**Kick-off: twin wheel drive for a robotic lawn mower**

A consumer garden brand is having its next mower built under contract and wants the rear drive delivered as one tested unit: two independently geared motors, one per wheel. Speed difference steers the mower. We plan 25,000 units a year.

**Duty, each wheel**
- 2.4 N m at 48 rpm for 7 minutes from warm (36% slope); 6 N m peak.
- 0.55 N m without a stop on a 30 °C day.
- 120 N across the wheel seat; 100 N knock on a spring post.

**Supply:** 26 V from two reversing DC outputs, each limited to 2.1 A. No more than 47 W in all at the rated load. The main board has one 2 x 4 socket, 4.2 mm pitch, 250 mm of cable from the unit. Its counters read 3 or 8.5 mA on a 26 V line. We need 400 counts per wheel turn.

**Fixed interfaces**
- Wheel seat: 16 mm, 122.5 to 148 mm from the middle, with four ribs 8.6 wide from 126 on. Then a 10 mm clip neck and a 12 mm tip, 317 over both tips. Wheel hubs begin 124 mm from the middle.
- Chassis springs: two hollow posts on the top face, 16 outside, 12.4 bore, 35 long, 87 apart, 51 mm from the axle line. The axle line is 63 mm below that face.
- Chassis sides: a 32 mm boss with two radial keys round each axle, and a 14 mm stud with a 7.5 bore, level with the axle and 56.5 mm from it toward the springs.

**Room:** 130 mm below the top face, 145 mm fore and aft. A chassis well 80 mm wide comes in between the wheels from the side away from the springs, and ends 25 mm past the axle line.

**Other needs**
- At most 2.0 kg.
- Rain and splashes from all sides (IPX4), and grass.
- One worn side can be replaced without opening the other.
- Flat space of 25 x 85 mm for the brand's label.
- Target price €30 a unit, delivered.

## Design

**Getting round the well**

The well decides the layout. It takes the middle 80 mm and crosses the axle line, so nothing can join the wheels there. From its flank, 40 mm from the middle, to the wheel hub at 124 mm I have 84 mm. A 36 mm brushed motor that gives the power is 57 mm long. With its spindle and a magnet on its tail it needs about 78 mm. In line with the wheel, that leaves 6 mm for a bearing and a seal, which alone take 12. I draw the unit with the springs' face in front and the well open to the top. The motors go below the well, back to back on one line, and the gears climb to the axle in a tower at each end. The unit becomes a U.

Two separate gearboxes would also clear the well, but they need a bracket to hold the axles in line and a cable joint to reach the single socket. One housing does both. I make it in one piece, open at the ends. A clamshell would need a long seal all round the U; this way there are only two flat end joints.

The housing is 179 mm between its joint faces, 115 deep and 130 high. The gap between the towers is 93 mm and the bridge's top lies 29 mm past the axle line.

**117 to 1, in three steps**

The motor turns at about 5,600 rpm under load, and 5,600 / 48 gives 117. A worm would do that in little room, but at 50% efficiency the motor must give 2.4 / (117 x 0.5) = 41 mN m. That takes about 1.2 A, or 63 W for both sides, over the 47 W allowed. Spur gears at about 70% need 29 mN m and 0.9 A: 2 x 26 x 0.9 = 47 W.

Two equal spur stages would need a last wheel of about 130 teeth. At module 1 that is 132 mm across, more than the depth allowed. Three stages fit: 12:76 at module 0.6, 12:84 at 0.8 and 25:66 at 1.0. The product is 117.0.

At the 2.1 A limit the motor gains 1.2 A x 38 mN m/A over its rated 29 mN m, so about 75 mN m. Times 117 and 0.7 that is 6.1 N m.

The last mesh carries 6 N m / 33 mm = 182 N. Across a 6.35 mm face at module 1, with a form factor of 0.38, the root sees 75 MPa. Plain C45 bears over twice that, so I cut the output gear from plate and leave it soft. But its flanks see about 600 MPa at the peak and 380 at the rated load, near what soft C45 bears for long. Their life must be worked out before release, and the gear hardened if it falls short. The three pinions turn faster and have fewer teeth; they are case-hardened 16MnCr5. The two larger wheels before the last stage are moulded acetal. The second sees 68 N at its teeth, 68 / (8 x 0.8 x 0.38) = 28 MPa before the notch effect, and I round its roots to 0.38 module; whether warm acetal lasts at that is to be tested. The first wheel is moulded onto its pinion's knurl. The second has six lobes that lie in six flutes of its pinion, so its drive doesn't hang on a press fit in plastic.

The price aim decides the gear bearings. Eight small ball bearings would work, but oiled sintered bronze bushes are cheaper and suit these speeds: at the rated load at most 1.6 MPa x 0.19 m/s = 0.3, of the usual 1.8. Every turning part is the same on both sides, which halves the variety.

**Carrying the wheel**

The 120 N acts 28 mm outside the bearing. A 6901 ball bearing in the cover and an 8 mm bronze bush inside are 50 mm apart. The bearing sees 120 x 77.5 / 49.8 = 187 N from the wheel, and at most about 240 N with the gear's push, against a static rating near 1.5 kN. The bush sees up to 210 N, or 3.3 MPa on its 8 x 8 mm, of the 10 or so that slow sintered bronze bears.

The ball bearing alone locates the shaft endways, with shoulders and circlips on both rings. The shaft's inner shoulder stays 0.8 mm off the bush. The shaft enters from outside, so nothing is pressed over the track where the lip seal runs.

**A drive that comes out with its cover**

One side must be replaceable alone. If I built the gears into the housing, the work would be blind, at the bottom of a deep tower. Instead each cover carries a complete drive. A carrier plate stands on four pegs of the cover and holds the motor; the gears and the shaft run between the two. It can be tested on the bench, and it leaves the housing with four screws.

Cover and carrier hold every gear centre, so they must stay true in the wet. Glass-filled nylon is strong enough but swells with water. I take PBT with 30% glass. Two opposite pegs locate the carrier with 0.05 mm of play, and one of their sockets is a slot so that the distance between them may scatter. Webs of 2 mm join the carrier's columns and end 1.5 to 2 mm short of the gears.

The housing holds no bearing, so ABS will do. At 25,000 a year moulds pay for all of these. The housing's mould parts across the towers, 57 mm behind the post face, and a long core enters from each end. The cores need draft, so the wall grows from 2.6 mm at the mouths toward the middle. Stepped holes core out the screw bosses. The bearing seat in each cover is bored after moulding, because the ball bearing needs a closer fit than the mould gives.

A 1.5 mm sponge cord lies in a 1 mm groove of each cover and is squeezed by a third. A spigot with a 30° lead guides the heavy drive into the mouth.

**Eight wires past a turning magnet**

Eight contacts leave two wires for each motor and two for each counter. A four-pole ring magnet on the motor's tail passes a Hall latch: four edges a turn, times 117, is 468 per wheel turn. A resistor switched by the latch steps its supply current between 3 and 8.5 mA, so two wires are enough. Each motor's thermal switch is glued to its flux ring, and as drawn it is in series with the motor. The sensor board's tracks must put it in series with the latch instead.

The bundle leaves the post face through a soft boot, which is potted to seal and anchor it. Inside, a moulded duct keeps the leads off the motors. Combs on each tower's inner wall then grip them, with gaps of 1.4 to 1.5 mm for a 1.6 mm wire. The last 80 to 100 mm are free: enough to plug in a drive at the mouth, too short to reach the magnet.

**Putting it together**

The harness goes into the housing first and is potted. On the bench, the cover gets its bushes, cord, bearing and seal, then the shaft. The second and first gears drop into their bushes. The output gear slides on in mesh and is pressed home against its shoulder. The carrier, with its motor, goes on with slip fits only. Each drive is plugged in at its tower, slid home and screwed down. Service reverses the last step.

**Where it stands**

- Torque, speed and power: to be tested, and power is missed on paper. On paper I get 2.4 N m at 48 rpm for 46.8 W at the motors, and 6.1 N m at the peak, but only if the gears reach 70%. The two counters add 2 x 26 V x 5.75 mA = 0.3 W, so the sum of 47.1 W is just over the 47 W limit. Before release I need a motor that takes less at 29 mN m and 5,600 rpm, which may cost more; the model doesn't have it yet. At 0.89 A the sum is 2 x 26 x 0.89 + 0.3 = 46.6 W, but gears at 65% would use up more than the 0.4 W left, so their loss must be measured before I choose the motor.
- Heat: to be tested. I estimate 76 °C at the cans in level mowing at 30 °C. The box has no vent, so 2.4 N m is a short-time rating only, and its 7 minutes from warm need a test too. At 95 °C a thermal switch cuts off its motor, as drawn. Once it is in the counter's line, only the buyer's main board can do that, and that is not settled.
- Wheel load: met for the shaft and its bearings. The worst place is the keyed gear seat, where 210 N x 13 mm bends the 8.2 mm core by 50 MPa while 6 N m shears it by 55: together 108 MPa, or about 220 with the keyseat's notch, against a yield point near 340. The bending alternates, at 100 with the notch against some 250. The plastic cover and its screws in ABS are to be tested.
- Post knock: 8 MPa at the post's root; the wall behind it is to be tested.
- Room: met, 115 and 130 mm. The well has 92 mm of width and 29 mm past the axle. The bosses end at 121.5 mm, before the hubs at 124.
- Wheel, spring and chassis interfaces: met, apart from mould draft; each post grows from 16 mm at its tip to 17.2 at its root, and its bore narrows from 12.4 to 11.7. Question to the buyer, to be settled before release: do the springs go over 17.2 mm, and does what enters the bore fit 11.7? If not, the posts need less draft, which makes them harder to eject.
- Counts: 468 edges, met only if the counters take both edges of a pulse. Question to the buyer: do they? If not, it is 234, and the magnet needs eight poles. Cable: met, about 285 mm.
- Label: met. Of its 31 x 98 mm, 27 x 87 lie flat, clear of an ejector mark at one edge and of the inspection sticker.
- Mass: met by estimate. The parts add up to about 1.7 kg, over my own budget of 1.5 but under 2.0. To be weighed.
- IPX4 and grass: to be tested. Grass can wind into the 2.5 mm before the wheel hub, where only a dust lip guards the seal.
- Replacing one side: met, four screws and one inner plug.
- Price: not costed, which must be done before release. Brushed motors, bronze bushes, moulded wheels and shared gears serve it.

One weak spot I can't accept: there is no brake, and on a slope the shorted motors can only slow a parked mower that starts to roll. At 48 rpm a motor makes 0.038 V s x 586 rad/s = 22.3 V, so 0.9 A drops 3.7 V in it; shorted, 2.4 N m drives 2.4 / (117 x 0.038) = 0.54 A through it at 2.2 V, a creep of about 5 rpm at the wheel. In the motor's line, as drawn, the thermal switch breaks that short when it opens, and then the mower could run into someone, so it must move to the counter's line; the board isn't changed yet. Its 3 A contact must pass 3 mA there, which is to be tested. The short itself is missed as yet, for nothing in the model shorts a motor: the buyer's main board must do so whenever it isn't driving that motor, also when the stop button or the safety key cuts its outputs, the counter's current stops or the board's own power is cut. Question to the buyer, to be settled before release: will the board do so in each of these cases, and can its counters tell 0 from 3 mA?

Weak spots I accept: the cover screws cut their threads in ABS, which limits how often a side can be opened. Still open: the shaft's inner bush sits on a plastic plate and gives an estimated 0.07 mm at the rated load, and more at the peak. Whether the last mesh bears that is to be worked out; if not, the plate needs deeper ribs.

design.py (build123d, millimetres) builds the pieces and their assembly, and ends with product, the parts list, where each made piece names the folder of its shop programs. Its other words: bodies: what moves as one, the first standing still; joins: how the copies of a body hold; flexible: thin and springy; cables: drawn only; order: each copy with the way it comes from, and how far; show: about six seconds of the product at work; part_of: the larger machine; in_place: wound, tied or threaded where it sits; yearly: how many are made in a year; spec: the ratings, loads, sizes and flows of such a product; tools: tool points with their payload. Part 1 of 2:

FILE: design.py
"""Twin wheel drive unit of a robotic lawn mower: two gear motors in one U-shaped housing."""
import functools
import math

from build123d import *


ON_BASE = (Align.CENTER, Align.CENTER, Align.MIN)
HANGING = (Align.CENTER, Align.CENTER, Align.MAX)
SIDES = (1, -1)  # right, left
SIDE_NAME = {1: "right", -1: "left"}
LEAD_IN, SMALL_LEAD_IN, SLACK = 0.4, 0.3, 0.1

# Housing; x from its middle, y from its front, z from its feet
HALF = 89.5  # middle to a cover's joint face
DEPTH, HEIGHT, PARTING = 115, 130, 57
TOP_DEPTH, TOP_FALL = 94, 0.03  # the towers' tops fall both ways from the parting
KNEE_Z, TOE_Z = 55, 1
HEEL_Z = 13  # the underside rises to the back
WALL, DRAFT, CORE_DRAFT = 2.6, 1, 0.55
EDGE_R, CORNER_R, ROOT_R = 3.5, 4.5, 5.5
SIDE = [(0, TOE_Z, CORNER_R), (PARTING, 0, 0), (DEPTH, HEEL_Z, CORNER_R), (DEPTH, KNEE_Z, 0),  # y, z, radius
        (TOP_DEPTH, HEIGHT - (TOP_DEPTH - PARTING) * TOP_FALL, CORNER_R), (PARTING, HEIGHT, 0), (0, HEIGHT - PARTING * TOP_FALL, CORNER_R)]
GAP, BRIDGE = 93, 61.5  # between the towers, and the bridge's top, both at the parting
UNDERSIDE, UNDERSIDE_WIDE = 1.5, 91  # the bridge stands clear of the feet
STEP_Y, STEP_Z = 7, 7.5  # rebate under the bridge's front edge
REAR_STEP_WIDE = 101  # its like at the back cores out the ends of the screw bosses
POST_PITCH, POST_Z, POST_LENGTH, POST_D, POST_BORE = 87, 40, 35, 16, 12.4
BACKING, BACKING_TO, BACKING_Z = 4.4, 68, (22, 60)  # the front wall is thicker behind the posts
MARK_D, MARK_DEPTH = 8, 0.15  # ejector marks
MARKS = [(57, 119), (82, 119), (82, 9), (53, 58), (0, 14), (0, 53)]
GATE_PAD, GATE_PAD_Z, GATE_PAD_HIGH = (4, 10, 1.5), 81, 0.4  # on the parting line, inside the left tower
SEAM_WIDE, SEAM_HIGH = 0.5, 0.15  # the parting line shows across the saddle
SCREW_EDGE = 4.6  # cover screws from the outline
REAR_TOP, REAR_SCREW_DOWN = 4, 11.5  # at this corner of SIDE the screw lies lower, in a notch of the pad
SCREW_LAND, SCREW_BLEND, SCREW_FLARE = 1.9, 4.3, 12  # the mouth's way round each screw
COVER_SCREW, COVER_CLEAR = (3.9, 38), 4.2
COVER_WELL, COVER_PILOT = (4.8, 23), (3.2, 13.5)  # across, deep: a stepped, drafted hole cores out each screw's boss
WINDOW_X, WINDOW_Z = 20, 42  # the harness's way through the front wall
WINDOW = (17, 14, 4)  # wide, high, radius
DUCT_R, DUCT_WALL, DUCT_FLOOR, DUCT_BACK, DUCT_TO = 19.5, 1.2, 29.5, 18, 40  # a duct behind the window keeps the leads off the motors
COMBS_Y, COMB_TOOTH, COMB_HIGH = (26, 80), (5, 1.6), 3.3  # two combs on each tower's inner wall grip its lead
COMB_Z, COMB_PITCH = 82, 3  # the highest wire, and from wire to wire
LABEL, LABEL_AT, STICKER_D, STICKER_AT, FILM = (31, 98, 2), (69, 64), 11.5, (69.5, 108), 0.15

# Gear train: 76/12 x 84/12 x 66/25 = 117
PRESSURE_ANGLE = 20
ROOT_ROUND = 0.38  # modules: the root radius of moulded teeth, ISO 53
MOTOR_PINION = dict(module=0.6, teeth=12, shift=0.35, backlash=0.04)
FIRST_WHEEL = dict(module=0.6, teeth=76, shift=-0.35, backlash=0.1)
FIRST_PINION = dict(module=0.8, teeth=12, shift=0.35, backlash=0.04)
SECOND_WHEEL = dict(module=0.8, teeth=84, shift=-0.35, backlash=0.12)
SECOND_PINION = dict(module=1, teeth=25, shift=0.3, backlash=0.06)
OUTPUT_GEAR = dict(module=1, teeth=66, shift=-0.3, backlash=0.06)


def slope(degrees):
    return math.tan(math.radians(degrees))


def polar(radius, degrees, centre=(0, 0)):
    return centre[0] + radius * math.cos(math.radians(degrees)), centre[1] + radius * math.sin(math.radians(degrees))


def centres(pinion, wheel):
    return pinion["module"] * (pinion["teeth"] + wheel["teeth"]) / 2


def tip_radius(gear):
    return gear["module"] * (gear["teeth"] / 2 + 1 + gear["shift"])


def root_radius(gear):
    return tip_radius(gear) - 2.25 * gear["module"]


AXLE = (63, 91)  # y, z of the wheel shafts
TO_SECOND, TO_FIRST, TO_MOTOR = -90, 155, -88  # the way from each axis to the next, from +y toward +z
SECOND = polar(centres(SECOND_PINION, OUTPUT_GEAR), TO_SECOND, AXLE)
FIRST = polar(centres(FIRST_PINION, SECOND_WHEEL), TO_FIRST, SECOND)
MESH_ROOM, COLLAR_PLAY = 0.05, 0.15  # the motor stands a little off its wheel, and floats in a moulded hole
MOTOR = polar(centres(MOTOR_PINION, FIRST_WHEEL) + MESH_ROOM, TO_MOTOR, FIRST)
SHAFT_TURN = {1: -10, -1: 20}

# Motor, size 555; z from its mounting face
MOTOR_X = 70.5
CAN_D, CAN_LONG, FLUX_D, FLUX_FROM, FLUX_LONG = 36, 57, 37.5, 16, 28
COLLAR_D, COLLAR_HIGH, TAIL_D, TAIL_HIGH = 13, 3.5, 10, 3
SPINDLE_D, SPINDLE_OUT = 3.175, 12
ARMATURE_D, ARMATURE_LONG = 23, 44
MOTOR_SCREW, MOTOR_HOLES, MOTOR_THREAD = (3, 6), 25, 5
TAB, TAB_PITCH, TAB_HOLE = (2.8, 0.5, 3.5), 27, 3.2
TAB_FOOT_D, TAB_FOOT_HIGH = 6, 0.8  # the tabs' insulators keep the board off the can
MAGNET_D, MAGNET_HIGH = 18, 3
MAGNET_FROM = 4  # from the board's underside
MAGNET_HUB, MAGNET_HUB_END, MAGNET_VENT = 7, 1, 1.5  # the hub's floor meets the spindle's end, and sets the gap over the Hall switch
MAGNET_FLANGE, GLUE_PLAY = 9, 0.04
CUTOUT, CUTOUT_BED, CUTOUT_LEAD, CUTOUT_PITCH = (2.4, 5.4, 13.5), 0.2, 0.7, 3  # thermal switch, bedded on the flux ring
CUTOUT_R = FLUX_D / 2 - CUTOUT_BED + CUTOUT[0] / 2

# Sensor board and its JST XH four-way connector
BOARD_R, BOARD_THICK, BOARD_HOLE, BOARD_REACH, BOARD_TONGUE = 17, 1.6, 10.6, 34, 19
XH_PITCH, XH_WAYS, XH_PIN, XH_HOLE, XH_PINS_X = 2.5, 4, 0.64, 0.95, 24.8
XH_SOCKET, XH_PLUG, XH_OUT = (11.5, 12.4, 6.1), (7.8, 10.7, 4.2), 2  # long, wide, high
XH_CAVITY = 2  # takes one crimp contact, for a wire of 0.9 to 1.9

# Gears along x, from the housing's middle
PINION_LONG = 8
PINION_X = MOTOR_X + SPINDLE_OUT - PINION_LONG  # inner end of the motor pinion and of the first gear
SECOND_X, GEARS_END = 64, 92.5  # thrust faces
FIRST_JOURNAL, SECOND_JOURNAL, JOURNAL_LONG, JOURNAL_PLAY = 4, 6, 6, 0.04
BUSH_WALL, BUSH_FLANGE = 2, 2  # ISO 2795 flange bushes; the flange is as wide as it is thick
PRESS, PINION_PRESS, HUB_PRESS, BUSH_PRESS = 0.02, 0.018, 0.06, 0.08
END_PLAY, THRUST = 0.2, 0.5  # at each end of a gear; collars keep teeth and flutes off the bushes
FIRST_COLLAR, SECOND_COLLAR = 7, 8.5
TOOTH_LEAD = 0.6  # chamfer on the ends of teeth that slide into mesh
FIRST_HUB, FIRST_FACE = 7.6, 7  # knurled spigot, and the wheel's face width
SECOND_TEETH_LONG, SECOND_HUB, SECOND_FACE = 10, 12, 8
HUB_NOSE = 0.7  # the second wheel's hub meets the bush's flange before its teeth can reach the cover
FLUTES, FLUTE_D, FLUTE_R = 6, 3.969, 6.5  # they drive the second wheel's lobes: 6 MPa at the peak's 2.3 N m
WHEEL_WEB, WHEEL_RIM, WHEEL_HUB, WHEEL_RIBS, WHEEL_SETBACK = 2.2, 2.2, 2.6, 6, 0.5
OUTPUT_X, OUTPUT_FACE = 67.5, 6.35  # its teeth are 3 deep in mesh before its bore meets the press seat
OUTPUT_HUB_D, OUTPUT_RIM_D, SPOKES, SPOKE_W, SPOKE_R = 19, 57, 4, 6, 2.5
KEY_W, KEY_LONG, KEYSEAT_DEEP, KEYWAY_TO = 3, 10, 1.8, 6.4  # DIN 6885 A 3 x 3

# Wheel shaft; x from the housing's middle. It goes in from outside, so that nothing is pressed over the seal's track
SHAFT_X, JOURNAL_D, JOURNAL_TO, BUSH_LONG = 53.5, 8, 62.5, 8
PILOT_D, SEAT_D, WAIST_D, STOP_D = 9.8, 10, 11.8, 14.5
GEAR_SEAT = SEAT_D + 0.032  # s6 in the output gear's H7 bore: the press keeps the gear against its shoulder
CLIP_GROOVE, CLIP_SLOT, CLIP_THICK, CLIP_D, CLIP_LAND = 11.5, 1.1, 1, 15, 3  # DIN 471 for 12
BEARING_X, BEARING = 104.5, (12, 24, 6)  # 6901, between a shoulder and a circlip on the shaft and in the cover
BEARING_END = BEARING_X + BEARING[2]
BEARING_SEAT = BEARING[1] - BUSH_PRESS  # bored
BORE_GROOVE, BORE_SLOT, BORE_CLIP_THICK, BORE_CLIP_D = 25.2, 1.3, 1.2, 20.5  # DIN 472 for 24
BEARING_JOURNAL, SHAFT_PLAY = BEARING[0] + 0.006, 0.8  # k5; the shaft's shoulder stays clear of its bush
SEAL_X, SEAL = 115, (17, 26, 6)
TRACK_FROM, TRACK_LEAD = 115.5, 3  # the hardened track, and the cone that opens the lips
SPLINE_D, SPLINE_FROM, SPLINE_TO, RIB_W = 16, 122.5, 148, 8.6
NOTCH_R, NOTCH_FROM = 3.175, 126  # the notches run out on the cutter's radius
NECK_D, NECK_TO, TIP_D, TIP_X, TIP_R = 10, 153, 12, 158.5, 3
CENTRE_D, CENTRE_ANGLE = 3, 60  # centre holes

# Covers; x from the joint face, but COLUMN_X from the housing's middle
COVER_WALL, COVER_DRAFT, FLANGE_R = 2.5, 2, 0.8
PAD_HIGH, PAD_REAR_HIGH, PAD_STEP_Y, PAD_R = 5, 6, 50, 1.5
DOME_HIGH, DOME_R, DOME_TOP, DOME_BACK, DOME_CORNER = 14, 2.5, 111, 111, 4
DOME = [(COVER_WALL, 9.7, DOME_CORNER), (62, 7.5, 0), (DOME_BACK, 23.5, DOME_CORNER), (DOME_BACK, KNEE_Z, 0),
        (96, DOME_TOP, DOME_CORNER), (COVER_WALL, DOME_TOP, DOME_CORNER)]
COVE_R, COVE_FROM, COVE_TO = 2.5, 7, 86  # blend from the pad up to the dome's top
BOSS_D, BOSS_END = 32, 32
LUG_X, LUG_LONG, LUG_WIDE, LUG_UP, LUG_DOWN = 19.5, 4.5, 6, 21.5, 25.5
STUD_Z, STUD_D, STUD_BORE, STUD_HIGH = 34.5, 14, 7.5, 6.5
RECESS_D, RECESS_DEPTH = 8.5, 2.5
RECESSES = {1: [SECOND, (43, 84)], -1: [SECOND, FIRST]}
COVER_MARK = (14, 17)
SPIGOT_LONG, SPIGOT_PLAY, ROOM_INSET, PAD_ROOM = 4, 0.15, 5.2, 3
SPIGOT_LEAD, SPIGOT_ANGLE = 2, 30  # lifts a drive that hangs 1.3 low into the mouth
CORD_D, CORD_LAND, CORD_GROOVE, CORD_DEPTH, CORD_R = 1.5, 0.9, 1.4, 1, 20  # the groove pinches the sponge cord, and the housing squeezes it by a third
RECESS_BOSS_D, SEAT_WALL, SHOULDER_BORE, RIB, RIB_HIGH = 12, 2.4, 21, 1.5, 5
COLUMNS = [(14, 98), (99.5, 68), (102.5, 31), (13, 17.5)]  # where the carrier stands on the cover
COLUMN_X, PEG_D, PEG_IN = 87, 6.5, 2.5  # PEG_D is at the tip
PEG_PLAY = (0.05, 0.4, 0.05, 0.4)  # two opposite pegs locate the carrier in sockets of their own taper
PEG_SLOT, SLOTTED = 0.4, 2  # one of those two sockets is a slot that points at the other
PEG_RIB_REACH, PEG_RIB_HIGH = 12, 8  # ribs tie each peg to the walls of the dome that are so near
CARRIER_SCREW, CARRIER_PILOT, CARRIER_CLEAR = (2.9, 13), 2.4, 3.2

# Carriers
CARRIER_WALL, CARRIER_RIM = 2, 4.5
BUSH_X = JOURNAL_TO - SHAFT_PLAY - BUSH_FLANGE  # underside of the bush's flange
FIRST_BUSH_X, SECOND_BUSH_X = (x - END_PLAY - BUSH_FLANGE for x in (PINION_X, SECOND_X))
COVER_BUSH_X = GEARS_END + END_PLAY + BUSH_FLANGE
CARRIER_X = BUSH_X - CARRIER_WALL  # back of the plate
CARRIER = [(4.6, 14.5, 3), (14.5, 4.6, 3), (PARTING, 3.8, 0), (99.5, 13.4, 3), (111.3, 27.5, 3), (111.3, KNEE_Z, 0),
           (104.5, 78, 6), (70, 105, 6), (4.6, 105, 6)]
CUP_BORE, CUP_FLOOR, COLUMN_D, COLUMN_BORE, COLUMN_FLOOR = 37, 2.5, 10.4, 7, 2.5
# Webs from each column to the next keep the carrier from racking; they end under the output gear, the second wheel and the first
LOW_WEB_X, HIGH_WEB_X, WEB_ROOT_R = 66, 81.5, 0.5
WEB_TOPS = (LOW_WEB_X, HIGH_WEB_X, HIGH_WEB_X, MOTOR_X + CUP_FLOOR)

# Harness
BOOT = [(-8, -16.5, 4.2), (8, -16.5, 4.2), (12, 10, 4.5), (-12, 10, 4.5)]  # x, z from the window's middle
BOOT_DEEP, BOOT_SHOULDER, BOOT_BROW, BOOT_R, BOOT_DRAFT = 16, 9, 1, 3, 2
BOOT_LIP, BOOT_LIP_THICK, BOOT_POCKET, BOOT_SQUEEZE = 2.5, 2, (13.5, 10.5, 2.5), 0.15
BOOT_DIMPLE, BOOT_DIMPLE_AT = (3, 0.6), (-10, -11.5, 1)  # in its left cheek
NECK_SQUEEZE = 0.3  # of the boot's neck in the window, and of its lip on the wall
DROP_Y, BEND_R, BUNDLE_Z = -7.5, 7.5, 43.5  # where the bundle leaves the boot; its bend inside, and its height in the window
WIRE_D, WIRE_BEND, LAY_R, LAY_LENGTH = 1.6, 5, 2.25, 48
SLEEVE_BORE, SLEEVE_D, SLEEVE_LONG, SLEEVE_IN, MARKER_LONG = 6.3, 7.1, 13, 4, 32
TIE_WIDE, TIE_THICK, TIE_HEAD = 2.5, 0.9, (3, 4, 3.5)
PLUG_PITCH, PLUG_BODY, SILO, SILO_LONG = 4.2, (11.6, 18, 9.6), 3.6, 8  # Mini-Fit Jr, 2 x 4
CONTACT, CONTACT_LONG, CONTACT_MOUTH = 2.4, 15, 1.7
HOOD = (18, 28.5, 17)  # the plug's boot: long, wide, high
HOOD_EARS, HOOD_NOSE, HOOD_R = (4, 32.5), (4, 27), 3
HOOD_GRIP = 0.5  # a side: the boot is stretched over the plug
HOOD_RIBS, HOOD_RIB_PITCH, HOOD_RIB_R, HOOD_DIMPLE = 3, 4, 1.5, (11, 1.1)
HOOD_LONG = HOOD[0] + HOOD_EARS[0] + HOOD_NOSE[0]
PLUG_AT, PLUG_TURN, PLUG_DIP = (47.5, -142.5, 11.3), -28, 7
OUTWARD_RUN = [(20.3, -10.5, 9), (19.8, -19, 4.6), (21.5, -39, 4.4), (24, -54, 4.4), (29, -70, 4.4), (35, -82, 4.6), (41, -94, 8), (43.5, -102, 14.5), (42, -105.5, 22)]
MARKER_FROM, MARKER_WAY = (34.5, -103.5, 26), (-30, 18, 1)
RETURN_RUN = [(-3, -82, 25.5), (-10, -83.5, 21), (-11, -91, 16.5), (-2.5, -102, 13), (10, -112.5, 12.5), (25, -124, 13)]
TIES = [(67, (-1, 0, 0.3)), (134, (-0.3, -1, 0)), (178, (0.2, -1, -0.4)), (226, (0.5, -1, 0.5))]  # mm along the bundle, and the way of the head
# Each lead runs through the duct, up its tower's inner wall, back through the combs and down to its plug
LEAD_X, LEAD_PITCH, LEAD_FAN = 51, 1.9, 6
LEAD_Y, LEAD_Z = (7, 94, 78), (38, 58)  # front, back, and behind the plug; the lowest out of the duct, and where it leaves the wall


# ======== Sketches and forms that several pieces use ========

def moved_in(corners, inset):
    """The corners (u, v, radius) of an anticlockwise outline, with every edge moved in by inset."""
    points = [Vector(u, v) for u, v, _ in corners]
    moved = []
    for k, here in enumerate(points):
        a, b = (here - points[k - 1]).normalized(), (points[(k + 1) % len(points)] - here).normalized()
        spot = here + Vector(0, 0, 1).cross(a + b) * (inset / (1 + a.dot(b)))
        radius = corners[k][2] and max(corners[k][2] - math.copysign(1, a.cross(b).Z) * inset, 0)
        moved.append((spot.X, spot.Y, radius))
    return moved


def outline(plane, corners, inset=0):
    """A sketch on plane: the outline through corners, moved in by inset, with its corner radii."""
    corners = moved_in(corners, inset)
    with BuildSketch() as sketch:
        Polygon(*[c[:2] for c in corners], align=None)
        for u, v, radius in corners:
            if radius:
                fillet(sketch.vertices().sort_by_distance((u, v, 0))[0], radius)
    return plane * sketch.sketch.face()


def oblong(wide, high, radius):
    return [(u * wide / 2, v * high / 2, radius) for u, v in ((-1, -1), (1, -1), (1, 1), (-1, 1))]


def box_corners(us, vs):
    return [(us[i], vs[j], 0) for i, j in ((0, 0), (1, 0), (1, 1), (0, 1))]


def drafted(plane, corners, depth, angle, inset=0):
    """An outline on plane, extruded by depth and narrowing by the draft angle."""
    with BuildPart() as prism:
        extrude(outline(Plane.XY, corners, inset), depth, dir=(0, 0, 1))
        draft(prism.faces().filter_by(Plane.XY, reverse=True), Plane.XY, angle if depth > 0 else -angle)
    return plane * prism.part


def section(points):
    """Half a section (r, z) of a round piece, to revolve about z."""
    with BuildSketch(Plane.XZ) as sketch:
        Polygon(*points, align=None)
    return sketch.sketch


def pegs(plane, spots, d, depth, angle=CORE_DRAFT, lead_in=0):
    """Round bosses or cored holes on plane, d across at their root and narrowing by the draft angle."""
    r, lean = d / 2, slope(angle)
    root = [(r + lead_in, 0), (r - lead_in * lean, math.copysign(lead_in, depth))] if lead_in else [(r, 0)]
    with BuildPart() as peg:
        revolve(section([(0, 0), *root, (r - abs(depth) * lean, depth), (0, depth)]), Axis.Z)
    return [plane * Pos(*spot) * peg.part for spot in spots]


def ribs(plane, runs, thick, depth):
    """Drafted ribs on plane, each from one spot to another."""
    made = []
    for a, b in runs:
        run = Vector(b) - Vector(a)
        place = Location((Vector(a) + Vector(b)) / 2, (0, 0, math.degrees(math.atan2(run.Y, run.X))))
        made.append(drafted(Plane(plane.location * place), oblong(run.length, thick, 0), depth, DRAFT))
    return made


def toothed(gear, z=0):
    """The outline of an involute spur gear at height z, with a tooth on +x."""
    module, teeth = gear["module"], gear["teeth"]
    pitch, tip, root = module * teeth / 2, tip_radius(gear), root_radius(gear)
    base = pitch * math.cos(math.radians(PRESSURE_ANGLE))
    thick = module * (math.pi / 2 + 2 * gear["shift"] * slope(PRESSURE_ANGLE)) - gear["backlash"]

    def involute(r):
        angle = math.acos(min(base / r, 1))
        return math.tan(angle) - angle

    radii = [max(base, root) + (tip - max(base, root)) * k / 2 for k in range(3)]
    flank = [(r, math.degrees(thick / (2 * pitch) + involute(pitch) - involute(r))) for r in radii]
    edges, step, foot = [], 360 / teeth, flank[0][1]
    for middle in (k * step for k in range(teeth)):
        for way in (-1, 1):
            edges.append(Edge.make_three_point_arc(*[polar(r, middle + way * half) for r, half in flank]))
            if base > root:
                edges.append(Edge.make_line(polar(root, middle + way * foot), polar(base, middle + way * foot)))
        edges.append(Edge.make_three_point_arc(*[polar(tip, middle + way * flank[-1][1]) for way in (-1, 0, 1)]))
        edges.append(Edge.make_three_point_arc(*[polar(root, middle + turn) for turn in (foot, step / 2, step - foot)]))
    return Plane.XY.offset(z) * Face(Wire(edges))


def round_rooted(gear):
    """The outline of a moulded gear, whose roots no hob rounds: moved out by the root radius, and back."""
    radius = ROOT_ROUND * gear["module"]
    return Face(toothed(gear).outer_wire().offset_2d(radius, Kind.INTERSECTION).offset_2d(-radius))


def bore(d, long, lead_in=LEAD_IN):
    """Half the section of a through bore with a lead-in at each end."""
    r = d / 2
    return section([(0, 0), (r + lead_in, 0), (r, lead_in), (r, long - lead_in), (r + lead_in, long), (0, long)])


def tooth_lead(gear, z, way):
    """Half the section of the chamfer on the ends of a gear's teeth at z, which face that way."""
    tip = tip_radius(gear)
    return section([(tip - TOOTH_LEAD, z), (tip + SLACK, z), (tip + SLACK, z - way * (TOOTH_LEAD + SLACK))])


def turned(steps):
    """Half the section of a solid shaft through steps (diameter, z)."""
    return section([(0, steps[0][1]), *[(d / 2, z) for d, z in steps], (0, steps[-1][1])])


def bush_seat(journal):
    return journal + 2 * BUSH_WALL - BUSH_PRESS


def bush_boss(journal):
    return journal + 2 * (BUSH_WALL + SEAT_WALL)


def across(x):
    return Plane.YZ.offset(x)


def round_screws():
    """The outline of a tower's mouth, which is the side outline led inside the four cover screws, and their places."""
    corners, screws, places = [], moved_in(SIDE, SCREW_EDGE), []
    for k, (y, z, radius) in enumerate(SIDE):
        if not radius:
            corners.append((y, z, 0))
            continue
        here, screw = Vector(y, z), Vector(screws[k][:2])
        ways = [(Vector(SIDE[j % len(SIDE)][:2]) - here).normalized() for j in (k - 1, k + 1)]
        if k == REAR_TOP:
            here += ways[0] * REAR_SCREW_DOWN
            screw, ways[1] = here + ways[0].rotate(Axis.Z, -90) * SCREW_EDGE, -ways[0]
        flanks = [way.rotate(Axis.Z, turn * SCREW_FLARE) for way, turn in zip(ways, (-1, 1))]
        ends = [here + way * (((screw - here).dot(flank) + SCREW_LAND) / way.dot(flank)) for way, flank in zip(ways, flanks)]
        apex = screw + (flanks[0] + flanks[1]) * (SCREW_LAND / (1 + flanks[0].dot(flanks[1])))
        corners += [(ends[0].X, ends[0].Y, SCREW_BLEND), (apex.X, apex.Y, SCREW_LAND), (ends[1].X, ends[1].Y, SCREW_BLEND)]
        if k == REAR_TOP:
            corners.append(SIDE[k])
        places.append((screw.X, screw.Y))
    return corners, places


MOUTH, COVER_SCREWS = round_screws()
WINDOW_PLANE = Plane.XZ.shift_origin((WINDOW_X, 0, WINDOW_Z))
WINDOW_WALL = BACKING - WINDOW_X * slope(CORE_DRAFT)
CORD_RUN = [(y, z, radius or CORD_R) for y, z, radius in MOUTH]


# ======== Housing ========

def saddle(wall=0):
    """The room between the towers, opening both ways from the parting; with wall, as the inside sees it."""
    reach, half, floor = DEPTH - PARTING + 5, GAP / 2 + wall, BRIDGE - wall
    keel = [(0, floor - half * slope(CORE_DRAFT), 0)] if wall else []
    corners = [(-half, floor, ROOT_R + wall), *keel, (half, floor, ROOT_R + wall), (half, 2 * HEIGHT, 0), (-half, 2 * HEIGHT, 0)]
    with BuildPart() as room:
        add(drafted(Plane.XZ.offset(-PARTING - reach), corners, reach, DRAFT, -reach * slope(DRAFT)))
        mirror(about=Plane.XZ.offset(-PARTING))
    return room.part


def above_underside():
    """The outline of all that lies above the bridge's underside."""
    toe, keel, heel = (Vector(c[:2]) + Vector(0, UNDERSIDE) for c in SIDE[:3])
    front, back = toe + (keel - toe) * (STEP_Y / PARTING), heel + (keel - heel) * (STEP_Y / (DEPTH - PARTING))
    rise, back_z = STEP_Y * slope(DRAFT), HEEL_Z + STEP_Z - TOE_Z
    corners = [(-STEP_Y, STEP_Z + rise), (STEP_Y, STEP_Z - rise), (front.X, front.Y), (keel.X, keel.Y), (back.X, back.Y),
               (DEPTH - STEP_Y, back_z - rise), (DEPTH + STEP_Y, back_z + rise), (DEPTH + STEP_Y, 2 * HEIGHT), (-STEP_Y, 2 * HEIGHT)]
    return [(y, z, 0) for y, z in corners]


def housing_half(keep):
    """The U in front of the parting or behind it, with the saddle's rim rounded."""
    with BuildPart() as half:
        extrude(outline(Plane.YZ, SIDE), HALF, both=True)
        split(bisect_by=Plane.XZ.offset(-PARTING), keep=keep)
        add(saddle(), mode=Mode.SUBTRACT)
        near = [e for e in half.edges() if abs(e.center().X) < GAP / 2 + EDGE_R and e.center().Z > BRIDGE - EDGE_R and abs(e.center().Y - PARTING) > 0.01]
        fillet([e for e in near if e.center().Z > HEIGHT - 2 * CORNER_R or e.bounding_box().size.Y < PARTING / 2], EDGE_R)
    return half.part


@functools.cache
def housing_skin():
    """The housing's outside, as one solid."""
    waist, rear, flare, ledge = UNDERSIDE_WIDE / 2, REAR_STEP_WIDE / 2, DEPTH * slope(DRAFT), DEPTH - STEP_Y + 1
    with BuildPart() as relief:
        with BuildSketch():
            right = [(waist + flare, PARTING - DEPTH), (waist, PARTING), (waist + (ledge - PARTING) * slope(DRAFT), ledge),
                     (rear, ledge), (rear + flare, ledge + DEPTH)]
            Polygon(*right, *[(-x, y) for x, y in right[::-1]], align=None)
        extrude(amount=BRIDGE / 2, both=True)
        extrude(outline(Plane.YZ, above_underside()), HALF, both=True, mode=Mode.SUBTRACT)
    posts = [(side * POST_PITCH / 2, POST_Z) for side in SIDES]
    parting, gap = Plane.XZ.offset(-PARTING), [(x, z, ROOT_R) for x, z, _ in box_corners((-GAP / 2, GAP / 2), (BRIDGE, 2 * HEIGHT))]
    with BuildPart() as seam:
        extrude(outline(parting, gap, -WALL / 2), SEAM_WIDE / 2, both=True)
        extrude(outline(parting, gap, SEAM_HIGH), SEAM_WIDE, both=True, mode=Mode.SUBTRACT)
        split(bisect_by=Plane.XY.offset(HEIGHT - CORNER_R), keep=Keep.BOTTOM)
    with BuildPart() as skin:
        add([housing_half(keep) for keep in (Keep.TOP, Keep.BOTTOM)])
        add(relief.part, mode=Mode.SUBTRACT)
        add(seam.part)
        add(drafted(Plane.YZ.shift_origin((0, PARTING, GATE_PAD_Z)).offset(-GAP / 2 - GATE_PAD_HIGH), oblong(*GATE_PAD), 2 * GATE_PAD_HIGH, 30))
        add(pegs(Plane.XZ, posts, POST_D + 2 * POST_LENGTH * slope(DRAFT), POST_LENGTH, DRAFT))
        add(pegs(Plane.XZ.offset(POST_LENGTH), posts, POST_BORE, -POST_LENGTH), mode=Mode.SUBTRACT)
        chamfer([e for f in skin.faces().filter_by(Plane.XZ).group_by(Axis.Y)[0] for e in f.edges()], LEAD_IN)
        add(pegs(Plane.XZ, {(side * x, z) for x, z in MARKS for side in SIDES}, MARK_D, -MARK_DEPTH, 45), mode=Mode.SUBTRACT)
    return skin.part


def duct():
    """The duct's wall: from the front wall under the window, round the motor, up to the roof"""
    face, knee, top = MOTOR[0] - DUCT_R, MOTOR[1] + DUCT_R * slope(45 / 2), BRIDGE + WALL
    corners = [(-WALL, DUCT_FLOOR, 0), (face, DUCT_FLOOR, WALL), (face, knee, DUCT_R), (DUCT_BACK, knee + DUCT_BACK - face, WALL),
               (DUCT_BACK, top, 0), (-WALL, top, 0)]
    with BuildPart() as wall:
        add(drafted(Plane.YZ, corners, DUCT_TO, CORE_DRAFT))
        add(drafted(across(DUCT_TO), corners, -DUCT_TO, CORE_DRAFT, DUCT_WALL + DUCT_TO * slope(CORE_DRAFT)), mode=Mode.SUBTRACT)
    return wall.part


def combs():
    """Teeth on the tower's inner wall, 0.2 closer than a wire is thick; the carrier closes them"""
    long, thick = COMB_TOOTH
    heights = [COMB_Z - (k - 0.5) * COMB_PITCH for k in range(XH_WAYS + 1)]
    return ribs(across(GAP / 2 + WALL), [((y - long / 2, z), (y + long / 2, z)) for y in COMBS_Y for z in heights], thick, COMB_HIGH)


@functools.cache
def housing_room():
    """What the right side core forms: tower, half the bridge, duct, combs and the screw holes"""
    foot = UNDERSIDE_WIDE / 2 + WALL + PARTING * slope(DRAFT)
    with BuildPart() as floor:
        with Locations((0, -DEPTH, -BRIDGE)):
            Box(foot, 3 * DEPTH, 1.5 * BRIDGE, align=Align.MIN)
        add(drafted(across(foot), above_underside(), -foot, CORE_DRAFT, WALL), mode=Mode.SUBTRACT)
    with BuildPart() as room:
        add(drafted(across(HALF), MOUTH, -HALF, CORE_DRAFT, WALL))
        add([saddle(WALL), floor.part], mode=Mode.SUBTRACT)
        add(drafted(Plane.YZ, box_corners((0, BACKING), BACKING_Z), BACKING_TO, CORE_DRAFT), mode=Mode.SUBTRACT)
        add([duct(), *combs()], mode=Mode.SUBTRACT)
        add(pegs(across(HALF), COVER_SCREWS, COVER_WELL[0], -COVER_WELL[1]))
        add(pegs(across(HALF - COVER_WELL[1]), COVER_SCREWS, COVER_PILOT[0], -COVER_PILOT[1], CORE_DRAFT, LEAD_IN))
    return room.part


def make_housing():
    with BuildPart() as housing:
        add(housing_skin())
        add([housing_room(), housing_room().mirror(Plane.YZ)], mode=Mode.SUBTRACT)
        add(drafted(WINDOW_PLANE, oblong(*WINDOW), -2 * WALL, DRAFT), mode=Mode.SUBTRACT)
    return housing.part


# ======== Covers and carriers ========

GEAR_AXES = [(FIRST, FIRST_JOURNAL), (SECOND, SECOND_JOURNAL)]
SEAT_DEEP = JOURNAL_LONG - BUSH_FLANGE + LEAD_IN


def peg_size(from_tip):
    return PEG_D + 2 * from_tip * slope(CORE_DRAFT)


def peg_ribs():
    """Runs from each peg square into the dome's walls beside it, and between the two pegs at the back"""
    walls = outline(Plane.XY, DOME, COVER_WALL - LEAD_IN).edges().filter_by(GeomType.LINE)
    return [COLUMNS[1:3], *[(spot, wall.closest_points(spot)[0]) for spot in COLUMNS for wall in walls if wall.distance_to(spot) < PEG_RIB_REACH]]


def slotted_socket(plane, wide):
    """The socket that lets the distance between the two locating pegs scatter, with its lead-in"""
    way = Vector(COLUMNS[0]) - Vector(COLUMNS[SLOTTED])
    with BuildPart() as socket:
        for size, depth, angle in ((wide, PEG_IN, CORE_DRAFT), (wide + 2 * LEAD_IN, 2 * LEAD_IN, 45)):
            with BuildSketch(plane), Locations(COLUMNS[SLOTTED]):
                SlotCenterToCenter(PEG_SLOT, size, rotation=math.degrees(math.atan2(way.Y, way.X)))
            extrude(amount=-depth, taper=angle)
    return socket.part


def pad(high):
    with BuildPart() as step:
        add(drafted(across(COVER_WALL), MOUTH, high - COVER_WALL, COVER_DRAFT, COVER_WALL))
        fillet(step.edges().group_by(Axis.X)[-1], PAD_R)
    return step.part


@functools.cache
def cover_skin():
    """The right cover's outside, as one solid."""
    with BuildPart() as rear_pad:
        add(pad(PAD_REAR_HIGH))
        zone = box_corners((PAD_STEP_Y, DEPTH), (AXLE[1], 2 * HEIGHT))
        add(drafted(Plane.YZ, zone, DOME_HIGH, COVER_DRAFT), mode=Mode.INTERSECT)
    with BuildPart() as dome:
        add(drafted(across(COVER_WALL), DOME, DOME_HIGH - COVER_WALL, COVER_DRAFT))
        fillet(dome.edges().group_by(Axis.X)[-1], DOME_R)
    with BuildPart() as cove:
        with BuildSketch(Plane.XZ.offset(-COVE_FROM)), Locations((PAD_HIGH + COVE_R, DOME_TOP + COVE_R - LEAD_IN)):
            Rectangle(2 * COVE_R, 2 * COVE_R, align=(Align.MAX, Align.MAX))
            Circle(COVE_R + LEAD_IN / 4, mode=Mode.SUBTRACT)
        extrude(amount=COVE_FROM - COVE_TO)
        split(bisect_by=across(COVER_WALL + LEAD_IN))
    lugs = [(AXLE[0] + y, AXLE[1] + z + (LUG_UP - LUG_DOWN) / 2, r) for y, z, r in oblong(LUG_WIDE, LUG_UP + LUG_DOWN, 1.5)]
    stud = [(AXLE[0], STUD_Z)]
    with BuildPart() as skin:
        add(drafted(Plane.YZ, SIDE, COVER_WALL, COVER_DRAFT))
        fillet(skin.edges().group_by(Axis.X)[-1], FLANGE_R)
        add([pad(PAD_HIGH), rear_pad.part, dome.part, cove.part])
        add(pegs(across(DOME_HIGH), [AXLE], BOSS_D, BOSS_END - DOME_HIGH, DRAFT))
        fillet(skin.edges().group_by(Axis.X)[-1], FLANGE_R)
        add(drafted(across(LUG_X), lugs, LUG_LONG, DRAFT))
        add(pegs(across(DOME_HIGH), stud, STUD_D, STUD_HIGH, COVER_DRAFT))
        add(pegs(across(DOME_HIGH + STUD_HIGH), stud, STUD_BORE, -STUD_HIGH, COVER_DRAFT, LEAD_IN), mode=Mode.SUBTRACT)
        add(pegs(across(DOME_HIGH), [COVER_MARK], MARK_D, -MARK_DEPTH, 45), mode=Mode.SUBTRACT)
    return skin.part


def cover(side):
    """A cover as it sits on the right."""
    ceiling, mouth = DOME_HIGH - COVER_WALL, across(-SPIGOT_LONG)
    boss_end, peg_end = COVER_BUSH_X - HALF, COLUMN_X - HALF
    with BuildPart() as room:
        add(drafted(across(COVER_WALL), DOME, ceiling - COVER_WALL, COVER_DRAFT, COVER_WALL))
        add(drafted(mouth, MOUTH, SPIGOT_LONG + ceiling, DRAFT, ROOM_INSET), mode=Mode.INTERSECT)
        add(drafted(mouth, MOUTH, SPIGOT_LONG + PAD_ROOM, DRAFT, ROOM_INSET))
    runs = [(AXLE, SECOND), (SECOND, FIRST), (AXLE, COLUMNS[0]), (AXLE, COLUMNS[1]), (FIRST, COLUMNS[0]), (FIRST, COLUMNS[3]),
            (SECOND, COLUMNS[1]), (SECOND, COLUMNS[2]), (SECOND, COLUMNS[3])]
    seat, clip, floor = BEARING_X - HALF, BEARING_END - HALF, SEAL_X - HALF
    outer, grip, straight = SEAL[1] / 2, BEARING_SEAT / 2, SPIGOT_LONG - SPIGOT_LEAD
    with BuildPart() as throat:
        revolve(section([(0, 0), (outer + 2 * LEAD_IN, 0), (outer + LEAD_IN, ceiling), (SHOULDER_BORE / 2 + SLACK, ceiling), (SHOULDER_BORE / 2, seat),
                         (grip, seat), (grip, clip), (BORE_GROOVE / 2, clip), (BORE_GROOVE / 2, clip + BORE_SLOT), (grip, clip + BORE_SLOT),
                         (grip, floor - LEAD_IN), (grip + LEAD_IN, floor), (outer - SEAL[2] * slope(DRAFT), floor),
                         (outer, BOSS_END - LEAD_IN), (outer + LEAD_IN, BOSS_END), (0, BOSS_END)]), Axis.Z)
    with BuildPart() as groove:
        extrude(outline(Plane.YZ, CORD_RUN, CORD_LAND), CORD_DEPTH, dir=(1, 0, 0))
        extrude(outline(Plane.YZ, CORD_RUN, CORD_LAND + CORD_GROOVE), CORD_DEPTH, dir=(1, 0, 0), mode=Mode.SUBTRACT)
    with BuildPart() as part:
        add(cover_skin())
        add(drafted(Plane.YZ, MOUTH, -straight, COVER_DRAFT, WALL + SPIGOT_PLAY))
        add(drafted(across(-straight), MOUTH, -SPIGOT_LEAD, SPIGOT_ANGLE, WALL + SPIGOT_PLAY + straight * slope(COVER_DRAFT)))
        add(groove.part, mode=Mode.SUBTRACT)
        add(room.part, mode=Mode.SUBTRACT)
        add(pegs(across(ceiling), [AXLE], BOSS_D - LEAD_IN, -RIB_HIGH - LEAD_IN, DRAFT))
        for spot, journal in GEAR_AXES:
            add(pegs(across(ceiling), [spot], bush_boss(journal), boss_end - ceiling, DRAFT))
        add(pegs(across(ceiling), RECESSES[side][1:] if side > 0 else [], RECESS_BOSS_D, -RECESS_DEPTH, DRAFT))
        add(pegs(across(ceiling), COLUMNS, peg_size(ceiling - peg_end), peg_end - ceiling))
        add(ribs(across(ceiling), runs, RIB, -RIB_HIGH))
        add(ribs(across(ceiling), peg_ribs(), RIB, -PEG_RIB_HIGH))
        add(Plane.YZ * Pos(*AXLE) * throat.part, mode=Mode.SUBTRACT)
        add(pegs(across(DOME_HIGH), RECESSES[side], RECESS_D, -RECESS_DEPTH, COVER_DRAFT), mode=Mode.SUBTRACT)
        for spot, journal in GEAR_AXES:
            add(pegs(across(boss_end), [spot], bush_seat(journal), SEAT_DEEP, 0, LEAD_IN), mode=Mode.SUBTRACT)
        add(pegs(across(peg_end), COLUMNS, CARRIER_PILOT, ceiling - peg_end, CORE_DRAFT, LEAD_IN), mode=Mode.SUBTRACT)
        add(pegs(across(COVER_WALL), COVER_SCREWS, COVER_CLEAR, -COVER_WALL, DRAFT), mode=Mode.SUBTRACT)
    return part.part


def make_right_cover():
    return cover(1)


def make_left_cover():
    with BuildPart() as part:
        add(cover(-1).mirror(Plane.YZ))
    return part.part


MOTOR_SCREWS = [polar(way * MOTOR_HOLES / 2, 0, MOTOR) for way in (-1, 1)]


@functools.cache
def make_right_carrier():
    """Holds the motor and the inner bushes of the gears and the shaft; x from the plate's back"""
    back, face = Plane.YZ, across(CARRIER_WALL)
    cup = MOTOR_X - CARRIER_X
    first_top, second_top = FIRST_BUSH_X - CARRIER_X, SECOND_BUSH_X - CARRIER_X
    seat = COLUMN_X - CARRIER_X
    runs = [(AXLE, SECOND), (AXLE, FIRST), (AXLE, COLUMNS[0]), (AXLE, COLUMNS[1]), (FIRST, COLUMNS[0]),
            (SECOND, COLUMNS[1]), (SECOND, COLUMNS[2]), (SECOND, FIRST)]
    with BuildPart() as carrier:
        add([drafted(back, CARRIER, CARRIER_WALL, COVER_DRAFT), drafted(back, CARRIER, -CARRIER_RIM, COVER_DRAFT)])
        add(drafted(across(-CARRIER_RIM), CARRIER, CARRIER_RIM, DRAFT, RIB + LEAD_IN), mode=Mode.SUBTRACT)
        add(ribs(back, runs, RIB, LEAD_IN - CARRIER_RIM))
        for spot, journal in [(AXLE, JOURNAL_D), *GEAR_AXES]:
            add(pegs(back, [spot], bush_boss(journal), -CARRIER_RIM, DRAFT))
        add(pegs(back, COLUMNS, COLUMN_D, -CARRIER_RIM, DRAFT))
        add(pegs(face, [MOTOR], CUP_BORE + 2 * CARRIER_WALL, cup + CUP_FLOOR - CARRIER_WALL, DRAFT))
        add(pegs(face, [FIRST], bush_boss(FIRST_JOURNAL), first_top - CARRIER_WALL, DRAFT))
        add(ribs(face, [(FIRST, MOTOR)], COLUMN_D, cup - CARRIER_WALL))
        add(pegs(face, [SECOND], bush_boss(SECOND_JOURNAL), second_top - CARRIER_WALL, DRAFT))
        add(pegs(face, COLUMNS, COLUMN_D, seat + PEG_IN - CARRIER_WALL))
        for here, there, top in zip(COLUMNS, COLUMNS[1:] + COLUMNS[:1], WEB_TOPS):
            add(ribs(face, [(here, there)], CARRIER_WALL, top - BUSH_X))
        plate = carrier.faces().filter_by(face).filter_by_position(Axis.X, CARRIER_WALL - SLACK, CARRIER_WALL + SLACK)
        brim = max(plate, key=lambda f: f.bounding_box().diagonal).outer_wire().edges()
        fillet([e for e in plate.edges() if e not in brim], WEB_ROOT_R)
        behind = across(-CARRIER_RIM)
        add(pegs(behind, [MOTOR], CUP_BORE + 2 * CARRIER_RIM * slope(DRAFT), CARRIER_RIM + cup, DRAFT), mode=Mode.SUBTRACT)
        add(pegs(behind, COLUMNS, COLUMN_BORE, CARRIER_RIM + seat - COLUMN_FLOOR), mode=Mode.SUBTRACT)
        for (spot, journal), top in zip(GEAR_AXES, (first_top, second_top)):
            add(pegs(behind, [spot], bush_seat(journal) + LEAD_IN, CARRIER_RIM + top - SEAT_DEEP), mode=Mode.SUBTRACT)
            add(pegs(across(top), [spot], bush_seat(journal), -SEAT_DEEP, 0, LEAD_IN), mode=Mode.SUBTRACT)
        add(pegs(across(first_top), [FIRST], bush_boss(FIRST_JOURNAL) + LEAD_IN, BUSH_FLANGE, -DRAFT), mode=Mode.SUBTRACT)
        add(pegs(across(cup), [MOTOR], COLLAR_D + COLLAR_PLAY, CUP_FLOOR, 0, LEAD_IN), mode=Mode.SUBTRACT)
        add(pegs(across(cup), MOTOR_SCREWS, CARRIER_CLEAR, CUP_FLOOR, 0), mode=Mode.SUBTRACT)
        add(pegs(face, [AXLE], bush_seat(JOURNAL_D), -CARRIER_WALL - CARRIER_RIM, 0, LEAD_IN), mode=Mode.SUBTRACT)
        for k, (spot, play) in enumerate(zip(COLUMNS, PEG_PLAY)):
            mouth, wide = across(seat + PEG_IN), peg_size(PEG_IN) + play
            add(slotted_socket(mouth, wide) if k == SLOTTED else pegs(mouth, [spot], wide, -PEG_IN, CORE_DRAFT, LEAD_IN), mode=Mode.SUBTRACT)
        add(pegs(across(seat), COLUMNS, CARRIER_CLEAR, -COLUMN_FLOOR, 0), mode=Mode.SUBTRACT)
    return carrier.part


def make_left_carrier():
    with BuildPart() as carrier:
        add(make_right_carrier().mirror(Plane.YZ))
    return carrier.part


# ======== Gears and shaft; z points outward ========

PINION_BORE = SPINDLE_D - PINION_PRESS
FIRST_LONG, SECOND_LONG = GEARS_END - PINION_X, GEARS_END - SECOND_X
SECOND_WHEEL_X = GEARS_END - THRUST - WHEEL_SETBACK - SECOND_FACE
FLUTES_FROM = SECOND_WHEEL_X - WHEEL_SETBACK - SECOND_X


def journalled(journal, long, steps):
    """The steps (diameter, z) of a pinion's shaft: a journal, the steps between the thrust faces at 0 and long, a journal."""
    d = journal - JOURNAL_PLAY
    return [(d - 2 * LEAD_IN, -JOURNAL_LONG), (d, LEAD_IN - JOURNAL_LONG), (d, 0), *steps,
            (d, long), (d, long + JOURNAL_LONG - LEAD_IN), (d - 2 * LEAD_IN, long + JOURNAL_LONG)]


FIRST_TEETH, SECOND_TEETH = (PINION_LONG, FIRST_LONG - THRUST), (THRUST, THRUST + SECOND_TEETH_LONG)
FIRST_STEPS = journalled(FIRST_JOURNAL, FIRST_LONG, [(FIRST_HUB, 0), (FIRST_HUB, FIRST_TEETH[0]), (FIRST_COLLAR, FIRST_TEETH[1]), (FIRST_COLLAR, FIRST_LONG)])
SECOND_STEPS = journalled(SECOND_JOURNAL, SECOND_LONG, [
    (SECOND_HUB, 0), (SECOND_HUB, SECOND_LONG - THRUST - LEAD_IN), (SECOND_HUB - 2 * LEAD_IN, SECOND_LONG - THRUST),
    (SECOND_COLLAR, SECOND_LONG - THRUST), (SECOND_COLLAR, SECOND_LONG)])


def make_motor_pinion():
    with BuildPart() as pinion:
        extrude(toothed(MOTOR_PINION), PINION_LONG, dir=(0, 0, 1))
        revolve(tooth_lead(MOTOR_PINION, PINION_LONG, 1), Axis.Z, mode=Mode.SUBTRACT)
        revolve(bore(PINION_BORE, PINION_LONG, SMALL_LEAD_IN), Axis.Z, mode=Mode.SUBTRACT)
    return pinion.part


def make_first_pinion():
    """Runs on its own journals; its knurled spigot carries the first wheel."""
    start, end = FIRST_TEETH
    with BuildPart() as pinion:
        extrude(toothed(FIRST_PINION, start), end - start, dir=(0, 0, 1))
        revolve(tooth_lead(FIRST_PINION, end, 1), Axis.Z, mode=Mode.SUBTRACT)
        revolve(turned(FIRST_STEPS), Axis.Z)
    return pinion.part


def make_second_pinion():
    """Runs on its own journals; its neck passes the first wheel, and its fluted end drives the second."""
    start, end = SECOND_TEETH
    with BuildPart() as pinion:
        extrude(toothed(SECOND_PINION, start), end - start, dir=(0, 0, 1))
        revolve(tooth_lead(SECOND_PINION, start, -1), Axis.Z, mode=Mode.SUBTRACT)
        revolve(turned(SECOND_STEPS), Axis.Z)
        with Locations((0, 0, FLUTES_FROM)), PolarLocations(FLUTE_R, FLUTES):
            Cylinder(FLUTE_D / 2, SECOND_LONG, align=ON_BASE, mode=Mode.SUBTRACT)
    return pinion.part


def moulded_wheel(gear, face, spigot, hub_from, hub_to):
    """An acetal wheel from z = 0 to face: rim, central web, ribs and a hub round the pinion's spigot."""
    inner, outer, deep = spigot / 2 + WHEEL_HUB, root_radius(gear) - WHEEL_RIM, (face - WHEEL_WEB) / 2
    lean = deep * slope(COVER_DRAFT)
    spokes = [(polar(inner - 1, 360 * k / WHEEL_RIBS), polar(outer + 1, 360 * k / WHEEL_RIBS)) for k in range(WHEEL_RIBS)]
    with BuildPart() as wheel:
        extrude(round_rooted(gear), face, dir=(0, 0, 1))
        for z, way in ((0, 1), (face, -1)):
            revolve(section([(inner, z), (outer, z), (outer - lean, z + way * deep), (inner + lean, z + way * deep)]), Axis.Z, mode=Mode.SUBTRACT)
            add(ribs(Plane.XY.offset(z + way * deep), spokes, RIB, way * (WHEEL_SETBACK - deep)))
        with Locations((0, 0, hub_from)):
            Cylinder(inner, hub_to - hub_from, align=ON_BASE)
            Cylinder(spigot / 2, hub_to - hub_from, align=ON_BASE, mode=Mode.SUBTRACT)
    return wheel.part


def make_first_wheel():
    return moulded_wheel(FIRST_WHEEL, FIRST_FACE, FIRST_HUB, 0, FIRST_FACE + WHEEL_SETBACK)


def make_second_wheel():
    """Six lobes in its bore are pressed down the pinion's flutes, to their floor; the bush's flange keeps it on."""
    with BuildPart() as lobe:
        Cylinder(FLUTE_D / 2, WHEEL_SETBACK + SECOND_FACE + HUB_NOSE, align=ON_BASE)
        chamfer(lobe.edges().sort_by(Axis.Z)[0], SMALL_LEAD_IN)
    with BuildPart() as wheel:
        add(moulded_wheel(SECOND_WHEEL, SECOND_FACE, SECOND_HUB - HUB_PRESS, -WHEEL_SETBACK, SECOND_FACE + HUB_NOSE))
        with Locations((0, 0, -WHEEL_SETBACK)), PolarLocations(FLUTE_R, FLUTES):
            add(lobe.part)
    return wheel.part


def gear_windows():
    """The windows between the output gear's spokes."""
    with BuildSketch() as windows:
        Circle(OUTPUT_RIM_D / 2)
        Circle(OUTPUT_HUB_D / 2, mode=Mode.SUBTRACT)
        with PolarLocations(0, SPOKES):
            Rectangle(OUTPUT_RIM_D, SPOKE_W, align=(Align.MIN, Align.CENTER), mode=Mode.SUBTRACT)
        fillet(windows.vertices(), SPOKE_R)
    return windows.sketch


def make_output_gear():
    """Flat, from plate; its teeth and its bore are chamfered on the face that goes on first."""
    r = SEAT_D / 2
    with BuildPart() as gear:
        extrude(toothed(OUTPUT_GEAR), OUTPUT_FACE, dir=(0, 0, 1))
        revolve(tooth_lead(OUTPUT_GEAR, OUTPUT_FACE, 1), Axis.Z, mode=Mode.SUBTRACT)
        extrude(gear_windows(), OUTPUT_FACE, dir=(0, 0, 1), mode=Mode.SUBTRACT)
        revolve(section([(0, 0), (r, 0), (r, OUTPUT_FACE - SMALL_LEAD_IN), (r + SMALL_LEAD_IN, OUTPUT_FACE), (0, OUTPUT_FACE)]), Axis.Z, mode=Mode.SUBTRACT)
        Box(KEYWAY_TO, KEY_W, OUTPUT_FACE, align=(Align.MIN, Align.CENTER, Align.MIN), mode=Mode.SUBTRACT)
    return gear.part

# (diameter, x) from the inner end to the tip
SHAFT_STEPS = [
    (JOURNAL_D - JOURNAL_PLAY - 2 * LEAD_IN, SHAFT_X), (JOURNAL_D - JOURNAL_PLAY, SHAFT_X + LEAD_IN), (JOURNAL_D - JOURNAL_PLAY, JOURNAL_TO),
    (PILOT_D - 2 * LEAD_IN, JOURNAL_TO), (PILOT_D, JOURNAL_TO + LEAD_IN), (PILOT_D, OUTPUT_X - LEAD_IN),
    (GEAR_SEAT, OUTPUT_X), (GEAR_SEAT, OUTPUT_X + OUTPUT_FACE), (WAIST_D, OUTPUT_X + OUTPUT_FACE), (WAIST_D, BEARING_X - CLIP_LAND - LEAD_IN),
    (BEARING_JOURNAL, BEARING_X - CLIP_LAND), (BEARING_JOURNAL, BEARING_END), (STOP_D, BEARING_END), (STOP_D, TRACK_FROM - TRACK_LEAD),
    (SEAL[0], TRACK_FROM), (SEAL[0], SPLINE_FROM - 1), (SPLINE_D, SPLINE_FROM), (SPLINE_D, SPLINE_TO - LEAD_IN),
    (SPLINE_D - 2 * LEAD_IN, SPLINE_TO), (NECK_D, SPLINE_TO), (NECK_D, NECK_TO - 1), (TIP_D, NECK_TO), (TIP_D, TIP_X)]
KEY_X = OUTPUT_X + OUTPUT_FACE / 2


def make_wheel_shaft():
    """z from its inner end. Four notches leave the ribs that drive the wheel; the wheel's clip grips the neck."""
    long = TIP_X - SHAFT_X
    centre = CENTRE_D / 2 / slope(CENTRE_ANGLE / 2)
    steps = [(d / 2, x - SHAFT_X) for d, x in SHAFT_STEPS]
    with BuildPart() as shaft:
        revolve(section([(0, centre), (CENTRE_D / 2, 0), *steps, (CENTRE_D / 2, long), (0, long - centre)]), Axis.Z)
        fillet(shaft.edges().group_by(Axis.Z)[-1].sort_by(SortBy.RADIUS)[-1], TIP_R)
        with Locations((0, 0, BEARING_X - CLIP_SLOT - SHAFT_X)):
            Cylinder(SEAT_D, CLIP_SLOT, align=ON_BASE, mode=Mode.SUBTRACT)
            Cylinder(CLIP_GROOVE / 2, CLIP_SLOT, align=ON_BASE)
        for way in (1, -1):
            with BuildSketch(Plane.YZ.offset(way * RIB_W / 2)):
                with Locations((0, (NOTCH_FROM + TIP_X) / 2 - SHAFT_X)), GridLocations(RIB_W + 2 * NOTCH_R, 0, 2, 1):
                    SlotCenterToCenter(TIP_X - NOTCH_FROM, 2 * NOTCH_R, rotation=90)
            extrude(amount=way * SPLINE_D, mode=Mode.SUBTRACT)
        with BuildSketch(Plane.YZ.offset(SEAT_D / 2 - KEYSEAT_DEEP)), Locations((0, KEY_X - SHAFT_X)):
            SlotOverall(KEY_LONG, KEY_W, rotation=90)
        extrude(amount=SEAT_D, mode=Mode.SUBTRACT)
    return shaft.part


# ======== Sensor board, boots and labels ========

XH_SPOTS = [(k - (XH_WAYS - 1) / 2) * XH_PITCH for k in range(XH_WAYS)]


def board_outline():
    with BuildSketch() as sketch:
        Circle(BOARD_R)
        Rectangle(BOARD_REACH, BOARD_TONGUE, align=(Align.MIN, Align.CENTER))
        fillet(sketch.vertices().filter_by(lambda v: abs(v.Y) > 1), 1.5)
        Circle(BOARD_HOLE / 2, mode=Mode.SUBTRACT)
    return sketch.sketch


def make_sensor_board():
    """Lies on the motor's back, with the Hall switch under the magnet"""
    with BuildPart() as board:
        extrude(board_outline(), BOARD_THICK)
        with GridLocations(0, TAB_PITCH, 1, 2):
            Hole(TAB_HOLE / 2)
        with Locations((CUTOUT_R, 0)), GridLocations(0, CUTOUT_PITCH, 1, 2):
            Hole(XH_HOLE / 2)
        with Locations(*[(XH_PINS_X, y) for y in XH_SPOTS]):
            Hole(XH_HOLE / 2)
    return board.part


def dish(plane, d, deep):
    """The ball that leaves a round hollow, d across, in a face on plane."""
    radius = (d * d / 4 + deep * deep) / (2 * deep)
    with BuildPart() as ball:
        Sphere(radius)
    return plane * Pos(0, 0, radius - deep) * Rot(90, 0, 0) * ball.part


def exit_boot_cores():
    """The pocket from the back and the bore from below, in which the bundle turns down."""
    with BuildPart() as pocket:
        extrude(outline(Plane.XZ.offset(-DROP_Y + SLEEVE_D / 2), oblong(*BOOT_POCKET)), BOOT_DEEP + 2 * WALL, dir=(0, 1, 0))
    with BuildPart() as outlet:
        with Locations((0, DROP_Y, 0)):
            Cylinder(SLEEVE_D / 2 - BOOT_SQUEEZE, 2 * BOOT_DEEP, align=HANGING)
    return pocket.part, outlet.part


def make_exit_boot():
    """A hood that buttons into the front wall; its origin is the window's middle."""
    with BuildPart() as shoulder:
        add(drafted(Plane.XZ, BOOT, BOOT_SHOULDER, BOOT_DRAFT))
        fillet(shoulder.edges().group_by(Axis.Y)[0], BOOT_R)
    with BuildPart() as boot:
        add(drafted(Plane.XZ, [(x, z - 2 * BOOT_BROW * (z > 0), r) for x, z, r in BOOT], BOOT_DEEP, BOOT_DRAFT, BOOT_SQUEEZE))
        fillet(boot.edges().group_by(Axis.Y)[0], BOOT_R)
        add(shoulder.part)
        extrude(outline(Plane.XZ, oblong(*WINDOW), -NECK_SQUEEZE), WINDOW_WALL - NECK_SQUEEZE, dir=(0, 1, 0))
        add(drafted(Plane.XZ.offset(NECK_SQUEEZE - WINDOW_WALL), oblong(*WINDOW), -BOOT_LIP_THICK, 45, -BOOT_LIP))
        add(dish(Plane(BOOT_DIMPLE_AT, z_dir=(-1, 0, 0)), *BOOT_DIMPLE), mode=Mode.SUBTRACT)
        add(exit_boot_cores(), mode=Mode.SUBTRACT)
    return boot.part


def plug_boot_cores():
    """The pocket for the plug with the room in which the wires fan out, and the bore for the bundle."""
    with BuildPart() as pocket:
        extrude(outline(across(HOOD_LONG - PLUG_BODY[0]), oblong(*PLUG_BODY[1:], 1), HOOD_GRIP), 2 * PLUG_BODY[0], dir=(1, 0, 0))
        extrude(outline(across(SLEEVE_IN), oblong(*PLUG_BODY[1:], 2), 2 * HOOD_GRIP), HOOD_LONG, dir=(1, 0, 0))
    with BuildPart() as inlet:
        with BuildSketch(across(SLEEVE_IN)):
            Circle(SLEEVE_D / 2 - BOOT_SQUEEZE)
        extrude(amount=-SLEEVE_LONG)
    return pocket.part, inlet.part


def make_plug_boot():
    """x from its back toward the contacts."""
    long, wide, high = HOOD
    with BuildPart() as ears:
        extrude(outline(across(long), oblong(HOOD_EARS[1], high - 2 * LEAD_IN, HOOD_R + 1)), HOOD_EARS[0], dir=(1, 0, 0))
        fillet(ears.faces().filter_by(Plane.YZ).edges(), 1.2)
    with BuildPart() as boot:
        with BuildSketch(Plane.XY.offset(-high / 2)):
            Polygon((0, -wide / 2), (HOOD_LONG, -HOOD_NOSE[1] / 2), (HOOD_LONG, HOOD_NOSE[1] / 2), (0, wide / 2), align=None)
        extrude(amount=high)
        fillet(boot.edges(), HOOD_R)
        add(ears.part)
        with Locations((long / 2 + 1, 0, 0)), GridLocations(HOOD_RIB_PITCH, wide - HOOD_RIB_R, HOOD_RIBS, 2):
            Cylinder(HOOD_RIB_R, high - 2 * HOOD_R)
        add(dish(Plane.XY.shift_origin((long - HOOD_DIMPLE[0] / 4, 0, 0)).offset(high / 2), *HOOD_DIMPLE), mode=Mode.SUBTRACT)
        add(plug_boot_cores(), mode=Mode.SUBTRACT)
    return boot.part


def make_label():
    with BuildPart() as label:
        extrude(outline(Plane.XY, oblong(*LABEL)), FILM)
    return label.part


def make_sticker():
    with BuildPart() as sticker:
        Cylinder(STICKER_D / 2, FILM, align=ON_BASE)
    return sticker.part
